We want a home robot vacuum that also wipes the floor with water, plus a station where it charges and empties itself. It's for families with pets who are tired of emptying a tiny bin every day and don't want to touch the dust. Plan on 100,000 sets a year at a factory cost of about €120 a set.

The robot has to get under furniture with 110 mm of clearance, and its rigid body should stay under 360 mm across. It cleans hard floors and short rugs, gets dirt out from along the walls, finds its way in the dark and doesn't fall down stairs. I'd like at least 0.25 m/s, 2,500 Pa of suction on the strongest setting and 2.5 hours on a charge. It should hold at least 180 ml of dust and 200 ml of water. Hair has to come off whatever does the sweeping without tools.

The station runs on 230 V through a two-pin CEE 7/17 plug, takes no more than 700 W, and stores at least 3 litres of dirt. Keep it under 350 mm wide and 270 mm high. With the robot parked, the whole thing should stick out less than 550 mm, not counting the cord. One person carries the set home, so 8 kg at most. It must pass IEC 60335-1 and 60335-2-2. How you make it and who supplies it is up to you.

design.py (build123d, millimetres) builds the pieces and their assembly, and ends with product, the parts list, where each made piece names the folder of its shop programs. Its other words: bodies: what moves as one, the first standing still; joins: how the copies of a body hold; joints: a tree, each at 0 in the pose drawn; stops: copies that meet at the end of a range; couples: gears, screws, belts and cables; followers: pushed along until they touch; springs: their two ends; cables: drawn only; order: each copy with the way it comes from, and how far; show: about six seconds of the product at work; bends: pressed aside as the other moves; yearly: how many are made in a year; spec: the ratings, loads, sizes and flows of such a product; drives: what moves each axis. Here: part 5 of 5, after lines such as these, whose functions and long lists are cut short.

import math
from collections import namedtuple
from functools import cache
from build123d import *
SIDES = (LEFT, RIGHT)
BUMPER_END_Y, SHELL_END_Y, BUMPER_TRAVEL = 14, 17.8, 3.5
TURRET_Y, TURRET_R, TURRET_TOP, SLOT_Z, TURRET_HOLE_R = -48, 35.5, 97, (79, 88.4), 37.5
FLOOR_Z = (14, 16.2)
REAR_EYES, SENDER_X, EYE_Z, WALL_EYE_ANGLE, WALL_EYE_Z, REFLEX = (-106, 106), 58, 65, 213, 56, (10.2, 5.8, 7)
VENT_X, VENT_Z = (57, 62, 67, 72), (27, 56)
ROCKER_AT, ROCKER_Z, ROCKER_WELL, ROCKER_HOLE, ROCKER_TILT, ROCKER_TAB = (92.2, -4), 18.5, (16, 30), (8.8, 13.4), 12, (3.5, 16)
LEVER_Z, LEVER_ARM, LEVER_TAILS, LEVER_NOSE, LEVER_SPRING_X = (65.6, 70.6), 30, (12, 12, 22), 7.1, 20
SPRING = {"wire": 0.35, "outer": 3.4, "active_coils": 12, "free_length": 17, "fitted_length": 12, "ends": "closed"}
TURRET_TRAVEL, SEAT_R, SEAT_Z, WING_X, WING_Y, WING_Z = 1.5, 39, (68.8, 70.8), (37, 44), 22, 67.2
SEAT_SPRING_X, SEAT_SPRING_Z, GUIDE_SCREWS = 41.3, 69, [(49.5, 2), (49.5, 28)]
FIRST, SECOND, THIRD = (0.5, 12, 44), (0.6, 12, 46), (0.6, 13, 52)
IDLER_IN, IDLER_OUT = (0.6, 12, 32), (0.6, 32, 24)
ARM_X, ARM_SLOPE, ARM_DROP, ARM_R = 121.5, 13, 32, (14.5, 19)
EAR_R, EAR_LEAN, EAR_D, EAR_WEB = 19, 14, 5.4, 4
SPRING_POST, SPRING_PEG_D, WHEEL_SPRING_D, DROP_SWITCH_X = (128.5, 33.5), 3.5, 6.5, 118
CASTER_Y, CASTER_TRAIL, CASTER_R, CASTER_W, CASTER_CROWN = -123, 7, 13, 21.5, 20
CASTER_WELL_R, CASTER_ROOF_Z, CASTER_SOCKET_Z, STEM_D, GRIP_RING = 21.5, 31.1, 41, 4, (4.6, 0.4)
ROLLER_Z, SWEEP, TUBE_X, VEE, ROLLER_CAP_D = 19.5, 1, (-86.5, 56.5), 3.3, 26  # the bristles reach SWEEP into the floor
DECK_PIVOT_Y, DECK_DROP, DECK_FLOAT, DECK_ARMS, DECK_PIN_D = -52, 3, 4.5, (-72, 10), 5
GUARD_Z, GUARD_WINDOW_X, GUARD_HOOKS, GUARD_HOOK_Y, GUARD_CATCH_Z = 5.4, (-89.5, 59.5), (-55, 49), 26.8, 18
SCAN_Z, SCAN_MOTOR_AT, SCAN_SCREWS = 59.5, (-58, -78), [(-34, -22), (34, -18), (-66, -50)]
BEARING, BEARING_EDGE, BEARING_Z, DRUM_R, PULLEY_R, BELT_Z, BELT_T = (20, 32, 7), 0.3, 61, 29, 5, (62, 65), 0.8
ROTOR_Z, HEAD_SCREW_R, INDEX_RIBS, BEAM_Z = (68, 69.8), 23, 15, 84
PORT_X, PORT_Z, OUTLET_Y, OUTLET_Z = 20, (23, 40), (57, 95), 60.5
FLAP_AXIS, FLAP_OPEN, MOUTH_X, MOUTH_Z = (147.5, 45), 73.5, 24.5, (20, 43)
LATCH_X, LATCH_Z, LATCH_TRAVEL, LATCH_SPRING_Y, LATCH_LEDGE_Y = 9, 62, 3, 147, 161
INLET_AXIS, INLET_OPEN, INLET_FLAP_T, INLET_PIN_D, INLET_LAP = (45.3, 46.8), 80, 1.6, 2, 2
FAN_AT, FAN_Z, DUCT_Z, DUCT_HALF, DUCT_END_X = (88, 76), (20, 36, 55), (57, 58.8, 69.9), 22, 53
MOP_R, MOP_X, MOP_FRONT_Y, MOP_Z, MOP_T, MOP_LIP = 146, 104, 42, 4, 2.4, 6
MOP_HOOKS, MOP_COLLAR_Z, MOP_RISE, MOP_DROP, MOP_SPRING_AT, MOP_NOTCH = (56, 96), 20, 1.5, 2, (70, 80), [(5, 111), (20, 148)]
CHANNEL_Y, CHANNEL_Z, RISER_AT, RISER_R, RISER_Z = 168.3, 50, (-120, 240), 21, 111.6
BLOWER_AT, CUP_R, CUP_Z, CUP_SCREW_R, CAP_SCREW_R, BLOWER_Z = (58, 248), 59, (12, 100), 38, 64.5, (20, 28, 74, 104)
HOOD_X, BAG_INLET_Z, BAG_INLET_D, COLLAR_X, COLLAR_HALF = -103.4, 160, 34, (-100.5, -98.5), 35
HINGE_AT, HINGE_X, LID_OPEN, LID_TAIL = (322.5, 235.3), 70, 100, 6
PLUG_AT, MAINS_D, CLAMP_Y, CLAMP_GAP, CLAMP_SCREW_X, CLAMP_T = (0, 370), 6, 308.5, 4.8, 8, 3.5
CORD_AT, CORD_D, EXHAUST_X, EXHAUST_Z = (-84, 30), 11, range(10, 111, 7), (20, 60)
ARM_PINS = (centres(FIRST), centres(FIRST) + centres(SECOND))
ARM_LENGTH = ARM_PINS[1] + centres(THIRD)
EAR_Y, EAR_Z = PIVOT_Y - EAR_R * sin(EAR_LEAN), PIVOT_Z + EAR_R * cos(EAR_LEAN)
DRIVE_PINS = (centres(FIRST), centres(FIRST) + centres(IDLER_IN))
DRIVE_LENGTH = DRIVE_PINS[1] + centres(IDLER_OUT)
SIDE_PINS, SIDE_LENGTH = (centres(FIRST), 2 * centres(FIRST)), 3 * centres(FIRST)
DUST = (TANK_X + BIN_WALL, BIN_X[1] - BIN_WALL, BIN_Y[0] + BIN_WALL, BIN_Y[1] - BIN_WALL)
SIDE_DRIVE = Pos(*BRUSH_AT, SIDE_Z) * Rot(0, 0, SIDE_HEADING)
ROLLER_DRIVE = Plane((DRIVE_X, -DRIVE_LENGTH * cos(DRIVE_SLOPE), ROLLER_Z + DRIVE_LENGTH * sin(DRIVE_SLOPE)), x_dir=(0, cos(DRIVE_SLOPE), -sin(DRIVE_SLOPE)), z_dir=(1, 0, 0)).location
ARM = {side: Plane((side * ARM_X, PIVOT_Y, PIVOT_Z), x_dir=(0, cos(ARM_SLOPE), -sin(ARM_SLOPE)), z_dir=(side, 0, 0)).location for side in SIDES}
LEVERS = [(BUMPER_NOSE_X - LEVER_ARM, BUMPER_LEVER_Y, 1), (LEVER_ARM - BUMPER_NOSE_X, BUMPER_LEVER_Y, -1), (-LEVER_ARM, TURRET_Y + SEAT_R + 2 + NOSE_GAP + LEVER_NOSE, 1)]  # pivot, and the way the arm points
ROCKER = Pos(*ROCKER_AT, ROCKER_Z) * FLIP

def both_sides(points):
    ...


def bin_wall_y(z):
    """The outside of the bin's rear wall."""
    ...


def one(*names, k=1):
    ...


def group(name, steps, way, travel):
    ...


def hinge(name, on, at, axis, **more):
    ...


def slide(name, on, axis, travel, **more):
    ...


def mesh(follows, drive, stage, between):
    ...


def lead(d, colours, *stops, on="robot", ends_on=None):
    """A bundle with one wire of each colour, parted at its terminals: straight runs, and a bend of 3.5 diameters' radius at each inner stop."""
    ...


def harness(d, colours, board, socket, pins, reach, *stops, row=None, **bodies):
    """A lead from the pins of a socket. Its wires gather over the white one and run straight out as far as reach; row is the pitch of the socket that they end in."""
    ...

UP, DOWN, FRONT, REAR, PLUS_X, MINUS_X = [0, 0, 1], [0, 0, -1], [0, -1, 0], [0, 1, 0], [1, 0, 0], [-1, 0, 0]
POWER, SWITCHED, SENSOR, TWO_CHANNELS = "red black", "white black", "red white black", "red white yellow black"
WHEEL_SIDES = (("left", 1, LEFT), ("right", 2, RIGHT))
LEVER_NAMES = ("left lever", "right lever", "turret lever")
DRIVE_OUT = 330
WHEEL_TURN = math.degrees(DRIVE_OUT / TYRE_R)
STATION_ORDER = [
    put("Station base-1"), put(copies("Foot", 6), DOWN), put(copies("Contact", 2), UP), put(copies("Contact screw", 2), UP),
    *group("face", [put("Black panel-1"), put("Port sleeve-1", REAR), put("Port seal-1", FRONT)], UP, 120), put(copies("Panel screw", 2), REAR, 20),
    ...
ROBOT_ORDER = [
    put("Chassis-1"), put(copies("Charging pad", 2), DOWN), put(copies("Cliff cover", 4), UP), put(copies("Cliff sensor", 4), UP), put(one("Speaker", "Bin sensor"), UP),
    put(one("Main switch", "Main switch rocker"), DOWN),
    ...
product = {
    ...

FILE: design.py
    "joints": [
        hinge("lid", "station", (0, *HINGE_AT), MINUS_X, range=[0, LID_OPEN], holds_by="hand"),
        slide("bag", "station", UP, 125, comes_out=True, after={"lid": LID_OPEN}),
        hinge("station fan", "station", (*BLOWER_AT, BLOWER_Z[2]), UP),
        slide("robot", "station", FRONT, DRIVE_OUT, loose=True),  # it drives off on its wheels, as far as it likes and in any direction
        slide("bumper", "robot", REAR, BUMPER_TRAVEL),  # knocked on one side, it also turns 0.7 degrees
        *(hinge(name, "robot", (x, y, LEVER_Z[0]), [0, 0, way], range=[0, 8]) for name, (x, y, way) in zip(LEVER_NAMES, LEVERS)),
        slide("turret guard", "robot", REAR, TURRET_TRAVEL),
        hinge("laser head", "robot", (0, TURRET_Y, BEARING_Z), UP), hinge("scanner motor", "robot", (*SCAN_MOTOR_AT, SCAN_Z), UP),
        *(joint for name, _, side in WHEEL_SIDES for joint in (
            hinge(f"{name} arm", "robot", ARM[side], MINUS_X, range=[0, ARM_DROP], lifted=True),
            *(hinge(f"{name} {body}", f"{name} arm", ARM[side] * Pos(x, 0), PLUS_X) for body, x in zip(("motor", "first gear", "second gear", "wheel"), (0, *ARM_PINS, ARM_LENGTH))))),
        hinge("caster", "robot", (0, CASTER_Y, CASTER_ROOF_Z), UP), hinge("caster roller", "caster", (0, CASTER_Y + CASTER_TRAIL, CASTER_R), PLUS_X),
        *(hinge(body, "robot", SIDE_DRIVE * Pos(x, 0), UP) for body, x in zip(("side brush", "lower side gear", "upper side gear", "side motor"), (0, *SIDE_PINS, SIDE_LENGTH))),
        hinge("deck", "robot", (0, DECK_PIVOT_Y, ROLLER_Z), PLUS_X, range=[-DECK_DROP, DECK_FLOAT], holds_by="load", lifted=True),  # it rides on the floor, on its brush and squeegee
        *(hinge(body, "deck", ROLLER_DRIVE * Pos(x, 0), PLUS_X) for body, x in zip(("roller motor", "roller first gear", "idler", "roller"), (0, *DRIVE_PINS, DRIVE_LENGTH))),
        hinge("fan", "robot", (*FAN_AT, FAN_Z[1]), UP),
        slide("bin", "robot", REAR, 125, comes_out=True, after={"latch": LATCH_TRAVEL}),
        hinge("flap", "bin", (0, *FLAP_AXIS), PLUS_X, range=[0, FLAP_OPEN], holds_by="load"),
        slide("latch", "bin", DOWN, LATCH_TRAVEL),
        hinge("inlet flap", "bin", (0, *INLET_AXIS), PLUS_X, range=[0, INLET_OPEN], holds_by="load"),
        slide("mop", "robot", DOWN, MOP_DROP, range=[-MOP_RISE, MOP_DROP], holds_by="load", lifted=True),  # its springs press it on the floor
        hinge("main switch", "robot", ROCKER, PLUS_X, range=[0, 2 * ROCKER_TILT], holds_by=one("Main switch", "Main switch rocker")),
    ],
    "stops": [{"joint": joint, "at": at, "between": one(a, b)} for joint, at, a, b in [
        ("lid", 0, "Lid", "Top band"), ("lid", LID_OPEN, "Lid", "Top band"), ("bag", 0, "Bag collar", "Bag chamber"),
        ("bumper", 0, "Bumper", "Upper shell"), ("bumper", BUMPER_TRAVEL, "Bumper", "Upper shell"),
        ("turret guard", 0, "Turret guard", "Upper shell"), ("turret guard", TURRET_TRAVEL, "Turret guard", "Upper shell"),
        ("left arm", 0, "Left arm case", "Left wheel hood"), ("left arm", ARM_DROP, "Left arm case", "Left wheel hood"),
        ("right arm", 0, "Right arm case", "Right wheel hood"), ("right arm", ARM_DROP, "Right arm case", "Right wheel hood"),
        ("deck", -DECK_DROP, "Brush deck", "Bottom cover"), ("deck", DECK_FLOAT, "Brush deck", "Chassis"), ("bin", 0, "Bin", "Chassis"), ("flap", FLAP_OPEN, "Flap", "Bin fascia"),
        ("latch", 0, "Bin latch", "Bin fascia"), ("latch", LATCH_TRAVEL, "Bin latch", "Bin fascia"), ("inlet flap", INLET_OPEN, "Inlet flap", "Filter frame"),
        ("mop", -MOP_RISE, "Mop plate", "Chassis"), ("mop", MOP_DROP, "Mop plate", "Chassis")]],
    "couples": [
        *(couple for name, k, _ in WHEEL_SIDES for couple in (
            mesh(f"{name} second gear", f"{name} wheel", THIRD, one("Second gear", "Wheel gear", k=k)), mesh(f"{name} first gear", f"{name} second gear", SECOND, one("First gear", "Second gear", k=k)),
            mesh(f"{name} motor", f"{name} first gear", FIRST, one("Pinion", "First gear", k=k)))),
        mesh("lower side gear", "side brush", FIRST, ["Side gear-1", "Brush gear-1"]), mesh("upper side gear", "lower side gear", FIRST, ["Side gear-2", "Side gear-1"]),
        mesh("side motor", "upper side gear", FIRST, ["Pinion-3", "Side gear-2"]),
        mesh("idler", "roller", IDLER_OUT, ["Idler-1", "Roller gear-1"]), mesh("roller first gear", "idler", IDLER_IN, ["First gear-3", "Idler-1"]),
        mesh("roller motor", "roller first gear", FIRST, ["Roller pinion-1", "First gear-3"]),
        {"follows": "scanner motor", "drive": "laser head", "between": ["Pulley-1", "Scanner rotor-1"], "belt": "Belt-1"},
    ],
    "followers": [{"joint": name, "between": [f"Lever-{k}", pusher], "toward": -1} for k, (name, pusher) in enumerate(zip(LEVER_NAMES, one("Bumper", "Bumper", "Turret guard")), 1)],
    "springs": [
        *({"copy": f"Lever spring-{k}", "from": [name, [x + way * LEVER_SPRING_X, y + 1.2, sum(LEVER_Z) / 2]], "to": ["robot", [x + way * LEVER_SPRING_X, y + 1.2 + SPRING["fitted_length"], sum(LEVER_Z) / 2]]}
          for k, (name, (x, y, way)) in enumerate(zip(LEVER_NAMES, LEVERS), 1)),
        *({"copy": f"Turret spring-{k}", "from": ["turret guard", [side * SEAT_SPRING_X, TURRET_Y + WING_Y, SEAT_SPRING_Z]],
           "to": ["robot", [side * SEAT_SPRING_X, TURRET_Y + WING_Y + SPRING["fitted_length"], SEAT_SPRING_Z]]} for _, k, side in WHEEL_SIDES),
        # Each wheel spring ends in open hooks, over the arm's ear and the peg; only its coils are drawn
        *({"copy": f"Wheel spring-{k}", "from": [f"{name} arm", [side * SPRING_POST[0], EAR_Y + EAR_D / 2, EAR_Z]],
           "to": ["robot", [side * SPRING_POST[0], SPRING_POST[1] - SPRING_PEG_D / 2, EAR_Z]]} for name, k, side in WHEEL_SIDES),
        *({"copy": f"Mop spring-{k}", "from": ["mop", [*at, MOP_Z + MOP_T]], "to": ["robot", [*at, FLOOR_Z[0]]]} for k, at in enumerate(both_sides([MOP_SPRING_AT]), 1)),
        {"copy": "Latch spring-1", "from": ["bin", [0, LATCH_SPRING_Y, LATCH_Z - SPRING["fitted_length"]]], "to": ["latch", [0, LATCH_SPRING_Y, LATCH_Z]]},
        {"copy": "Flap spring-1", "from": ["bin", [27, bin_wall_y(FLAP_AXIS[1] + 8), FLAP_AXIS[1] + 8]], "to": ["flap", [24.4, FLAP_AXIS[0], FLAP_AXIS[1] - 6]]},
    ],
    "bends": [["Bellows-1", "Brush deck-1"], ["Bag switch leaf-1", "Bag collar-1"],
              *(pair for name, k, _ in WHEEL_SIDES for pair in (one("Contact", "Charging pad", k=k), [f"Drop switch leaf-{k}", f"{name.title()} arm case-1"]))],
    "drives": [
        *({"joint": f"{name} wheel", "by": one("Wheel motor", "Wheel motor rotor", k=k), "rated": 0.14, "peak": 0.6, "speed": 510} for name, k, _ in WHEEL_SIDES),
        {"joint": "roller", "by": one("Roller motor", "Roller motor rotor"), "rated": 0.04, "peak": 0.24, "speed": 7200},
        {"joint": "side brush", "by": one("Side motor", "Side motor rotor"), "rated": 0.05, "peak": 0.2, "speed": 960},
        {"joint": "laser head", "by": one("Scanner motor", "Scanner motor rotor"), "rated": 0.004, "peak": 0.012, "speed": 1980},
        {"joint": "fan", "by": one("Fan", "Fan impeller"), "rated": 0.007, "peak": 0.014, "speed": 126000},
        {"joint": "station fan", "by": one("Station motor", "Station motor rotor"), "rated": 0.12, "peak": 0.3, "speed": 192000},
    ],

    # Rails of the station
    #   230 V 3.2 A: cord, fuse T5A, 16 A relay K1, station motor (which has its own thermostat and thermal fuse); all of it is double insulated
    #   24 V 0.9 A: module A1 on the power board; feeds the contacts through a resettable fuse and a shunt, the relay's coil and the beacon board
    #   5 V 60 mA: regulator on the beacon board; its controller drives beams, light board and relay
    #   The station motor runs when the robot's sender asks for it, the shunt shows a robot on the contacts, and the bag switch is pressed.
    # Rails of the robot, all on the main board
    #   14.8 V 5 A: battery, through a 10 A plug, a 5 A fuse and the main switch; charger U10 fills it from the pads, at 0.6 A to 16.8 V, and wakes a flat one by itself
    #   5 V 1.5 A: converter U6, fed by the battery or the pads, for pump, scanner motor and amplifier.  3.3 V 0.5 A: regulator U7, for the processors
    #   Off while the robot sleeps: 5 V for fixed coil and index sensor (Q8), 3.3 V for encoders, rear receivers and bin sensor (Q9), and the amplifier
    # Drivers and inputs; each lead ends in the keyed socket that it names, with one wire in each contact, and no plug serves both chassis and shell
    #   wheel motors (1 A at stall): H-bridges U8 and U9; their encoders and drop switches share their sockets and go to the controller U1
    #   roller motor (0.7 A, 4 A at stall), side motor (0.7 A at stall), pump, scanner motor: transistors Q3 to Q6, each with a freewheel diode; shunts cut a jam of either brush within 0.1 s
    #   fan (1.4 A): its own driver, with pulse and tachometer lines to U1.  Speaker: amplifier U3.  Range data: processor A1.  Dock sender: Q11, keyed at 38 kHz
    #   cliff and wall sensors: Q10 pulses their lamps, and U1 reads lit less dark.  Index and bin sensors, bump switches, dock receivers, touch keys: inputs of U1
    #   The main switch cuts the battery from all drives. The start key, or both drop switches at full drop, stop them through U1. The gearing needs no brakes.
    "cables": [
        *harness(1.6, SENSOR, "main", "battery", [1, 2, 3], 65, (-51, -94, 64), (-51, -94, 23), (-51, -75, 23)),  # battery and thermistor
        *(wire for pin, way in ((1, 1), (2, -1)) for wire in harness(1.6, "red", "main", "switch", [pin], 65, (60, -99 + way, 65), (80, -84, 65), (ROCKER_AT[0], ROCKER_AT[1] + way * ROCKER_TAB[0], 65),
                                                                     (ROCKER_AT[0], ROCKER_AT[1] + way * ROCKER_TAB[0], ROCKER_Z + ROCKER_TAB[1]))),  # main switch
        *harness(1.3, POWER, "main", "left wheel", [1, 2], 55, (98, -71, 69), (98, -50, 65), (95, -47, 56.4), ends_on="left arm"),  # left wheel motor
        *harness(0.8, TWO_CHANNELS, "main", "left wheel", [3, 4, 5, 6], 59, (92, -58, 70), (90, -48, 55.4), ends_on="left arm"),  # left encoder
        *harness(0.9, SWITCHED, "main", "left wheel", [7, 8], 58, (96, -62, 66), (95, -28, 62), (118, -28, 62), (118, -34.1, 62.5)),  # left drop switch
        *harness(1.3, POWER, "main", "right wheel", [1, 2], 60, (-70, -98, 65), (-95, -80, 66), (-95, -47, 66), (-95, -47, 56.4), ends_on="right arm"),  # right wheel motor
        *harness(0.8, TWO_CHANNELS, "main", "right wheel", [3, 4, 5, 6], 61, (-72, -95, 62), (-91, -78, 64), (-90, -48, 64), (-90, -48, 55.4), ends_on="right arm"),  # right encoder
        *harness(0.9, SWITCHED, "main", "right wheel", [7, 8], 61, (-74, -96, 56), (-83, -56, 66), (-92, -28, 62), (-118, -28, 62), (-118, -34.1, 62.5)),  # right drop switch
        *harness(1.5, POWER, "main", "roller", [1, 2], 64, (44, -20, 62), (23, -2, 62), (17, -7, 51), (12, -43, 47), (25, -40, 45), ends_on="deck"),  # roller motor
        *harness(1.3, POWER, "main", "side brush", [1, 2], 67, (-55, -110, 67), (-55, -110, 59)),  # side motor
        *harness(1.1, POWER, "main", "pump", [1, 2], 65, (-68, -89, 69), (-77, -76, 62), (-71, 46, 62), (-76, 47, 32.2)),  # pump
        *harness(0.9, POWER, "main", "scanner motor", [1, 2], 64, (-45, -102, 63), (-56, -99, 46), (-56, -90, 48)),  # scanner motor
        *harness(1.2, TWO_CHANNELS, "main", "fan", [1, 2, 3, 4], 61, (78, -44, 62), (92, 4, 64), (92, 28, 32), (88, 61, 32)),  # fan
        *harness(0.9, POWER, "main", "speaker", [1, 2], 60, (56, -25, 60), (56, -4, 61.6)),  # speaker
        *harness(0.7, SENSOR, "main", "scanner", [1, 2, 3], 56.5, (-1, -73, 56), (0, -60, 58.5), (0, -55, 59.1), row=0.9),  # fixed coil and range data
        *harness(0.6, SENSOR, "main", "scanner", [4, 5, 6], 57, (1, -78, 55), (1, -71, 56), (0, -70, 59.5)),  # index sensor
        *harness(0.8, SENSOR, "main", "right cliff", [1, 2, 3], 60, (-60, -133, 52), (-90, -112, 48), (-115, -78, 48), (-115, -78, 30.2)),  # cliff sensor 1
        *harness(0.8, SENSOR, "main", "right cliff", [4, 5, 6], 58, (-64, -131.5, 58), (-64, -131.5, 25), (-63, -126.5, 23.7)),  # cliff sensor 2
        *harness(0.8, SENSOR, "main", "left cliff", [1, 2, 3], 59, (94, -113, 58), (92, -114, 36), (62, -124, 36), (62, -124, 23.7)),  # cliff sensor 3
        *harness(0.8, SENSOR, "main", "left cliff", [4, 5, 6], 59, (90, -92, 60), (114, -80, 50), (115, -78, 30.2)),  # cliff sensor 4
        *harness(0.8, SENSOR, "main", "bin", [1, 2, 3], 69, (70, -50, 63), (75, 32, 62), (10, 31, 60), (-13, 32, 59.5)),  # bin sensor
        # The leads of the shell are long enough to be plugged while it is held over the chassis
        *harness(0.8, SENSOR, "main", "wall", [1, 2, 3], 62, (-42, -128, 62), (-62, -132, 56), (-95, -112, 46), (-122, -79, 45), (-122, -79, 53.1)),  # wall sensor
        *harness(0.8, SWITCHED, "main", "bump", [1, 2], 59, (78, -108, 60), (66, -124, 60), (14, -114, 61), (14, -119, 68), (14, -128.2, 68)),  # left bump switch
        *harness(0.8, SWITCHED, "main", "bump", [3, 4], 63, (76, -104, 63), (64, -120, 63), (14, -106, 62), (-14, -106, 62), (-14, -119, 68), (-14, -128.2, 68)),  # right bump switch
        *harness(0.8, SWITCHED, "main", "bump", [5, 6], 62, (73, -97, 68), (64, -10, 67), (-48, 22, 62), (-52, 8.3, 68)),  # turret's bump switch
        *harness(0.7, "red yellow white orange black", "main", "touch", [1, 2, 3, 4, 5], 58, (44, -102, 58), (50, -116, 60), (0, -112, 62), (0, -112, 73), row=1),  # touch board
        *harness(0.8, SENSOR, "main", "rear", [1, 2, 3], 61, (92, -24, 66), (96, 46, 66), (116, 66, 67), (114, 88, 66), (106, 97, 65), (106, 107, 65)),  # left dock receiver
        *harness(0.8, SENSOR, "main", "rear", [4, 5, 6], 63, (76, -52, 67), (76, 26, 64), (-94, 22, 64), (-95, 50, 64), (-102, 59, 62), (-104, 96, 65), (-104, 107, 65)),  # right dock receiver
        *harness(0.8, POWER, "main", "rear", [7, 8], 63, (90, -22, 68), (94, 46, 68), (114, 66, 68), (112, 88, 68), (94, 104, 66), (58, 120, 65), (SENDER_X, 139.8, EYE_Z)),  # dock sender
        *harness(1.4, "red", "main", "charge", [1], 58, (96, -23, 62), (96, 44, 62), (116, 62, 60), (116, 62, 16.7)),  # left charging pad
        *harness(1.4, "black", "main", "charge", [2], 60, (78, 28, 60), (-96, 26, 60), (-97, 46, 60), (-116, 62, 60), (-116, 62, 16.7)),  # right charging pad
        *harness(2.2, "brown", "power", "mains", [1], 32, (-88, 292, 31), (-85.2, 298, 30), (-85.2, 303, 30), on="station"),  # the cord's live core
        *harness(2.2, "blue", "power", "mains", [2], 40, (-83, 286, 36), (-82.8, 297, 30), (-82.8, 303, 30), on="station"),  # its neutral core
        *harness(2.2, "brown", "power", "motor", [1], 50, (-31, 303, 51), (-1, 304, 11), (16, 257, 9), (26, 257, 28), on="station"),  # station motor, switched
        *harness(2.2, "blue", "power", "motor", [2], 45, (-40, 310, 52), (11, 301, 10), (21, 266, 8), (28, 263, 28), on="station"),  # station motor, neutral
        *harness(1.6, "red", "power", "contacts", [1], 103, (-10, 175, 94), (116, 175, 94), (116, 175, 9), (116, 94, 8.4), on="station"),  # left contact
        *harness(1.6, "black", "power", "contacts", [2], 104, (-36, 176, 92), (-116, 175, 92), (-116, 175, 9), (-116, 94, 8.4), on="station"),  # right contact
        *harness(1.1, TWO_CHANNELS, "power", "beacon", [1, 2, 3, 4], 100, (-29, 200, 100), (-29, 200, 66), (-29, 178.2, 66), row=2, on="station"),  # beacon board
        *harness(0.9, SWITCHED, "beacon", "bag", [1, 2], 190, (-38, 195, 102), (-80, 240, 104), (-80, 240, 125), (-87.2, 240, 123), on="station"),  # bag switch
        *harness(0.8, SWITCHED, "beacon", "light", [1, 2], 189, (30, 187, 108), (10, 168, 112), (0, 157, 112), (0, 157, 202), (0, 156.3, 219), row=3.6, on="station"),  # light board
        *lead(MAINS_D, "white", (PLUG_AT[0] - 24, PLUG_AT[1], 18.25), (CORD_AT[0], PLUG_AT[1], CORD_AT[1]), (CORD_AT[0], CLAMP_Y - 5.5, CORD_AT[1]), on="station"),  # mains cord
        *(wire for side, colour in zip(SIDES, POWER.split())  # from the turning coil to the range module
          for wire in lead(0.4, colour, (side * 3.7, TURRET_Y, 65), (side * 1.2, TURRET_Y, 65), (side * 1.2, TURRET_Y, ROTOR_Z[1]), on="laser head")),
    ],
    "order": [*STATION_ORDER, *group("robot", ROBOT_ORDER, FRONT, DRIVE_OUT)],
    "show": [
        {"move": {"robot": DRIVE_OUT, "left wheel": WHEEL_TURN, "right wheel": WHEEL_TURN, "caster roller": math.degrees(DRIVE_OUT / CASTER_R), "side brush": 1080, "roller": 2160,
                  "laser head": 1440, "fan": -3600, "inlet flap": INLET_OPEN}, "seconds": 2.5},
        {"move": {"bumper": BUMPER_TRAVEL, "side brush": 1200, "roller": 2400, "laser head": 1600}, "seconds": 0.3},
        {"move": {"bumper": 0, "caster": 180, "side brush": 1440, "roller": 2880, "laser head": 1920}, "seconds": 0.5},
        {"move": {"robot": 0, "left wheel": 0, "right wheel": 0, "caster roller": math.degrees(2 * DRIVE_OUT / CASTER_R), "laser head": 2880}, "seconds": 2},
        {"move": {"flap": FLAP_OPEN, "station fan": -3600}, "seconds": 0.8},
        {"move": {"flap": 0, "inlet flap": 0, "lid": LID_OPEN}, "seconds": 1},
    ],
    "spec": {
        "grams": 7100, "size": [320, None, None], "volts": 230, "watts": 700, "run_hours": 2.5,
        "flows": [{"of": "air", "in": [10, 12, GUARD_Z + 1], "out": [VENT_X[1], 142, sum(VENT_Z) / 2], "open": {"inlet flap": INLET_OPEN}, "bore": 3},
                  {"of": "air", "in": [0, DUST[3] - 5, sum(PORT_Z) / 2], "out": [RISER_AT[0], RISER_AT[1], BAG_INLET_Z], "open": {"flap": FLAP_OPEN}, "shut": {"flap": 0}, "bore": 10}],
    },
}
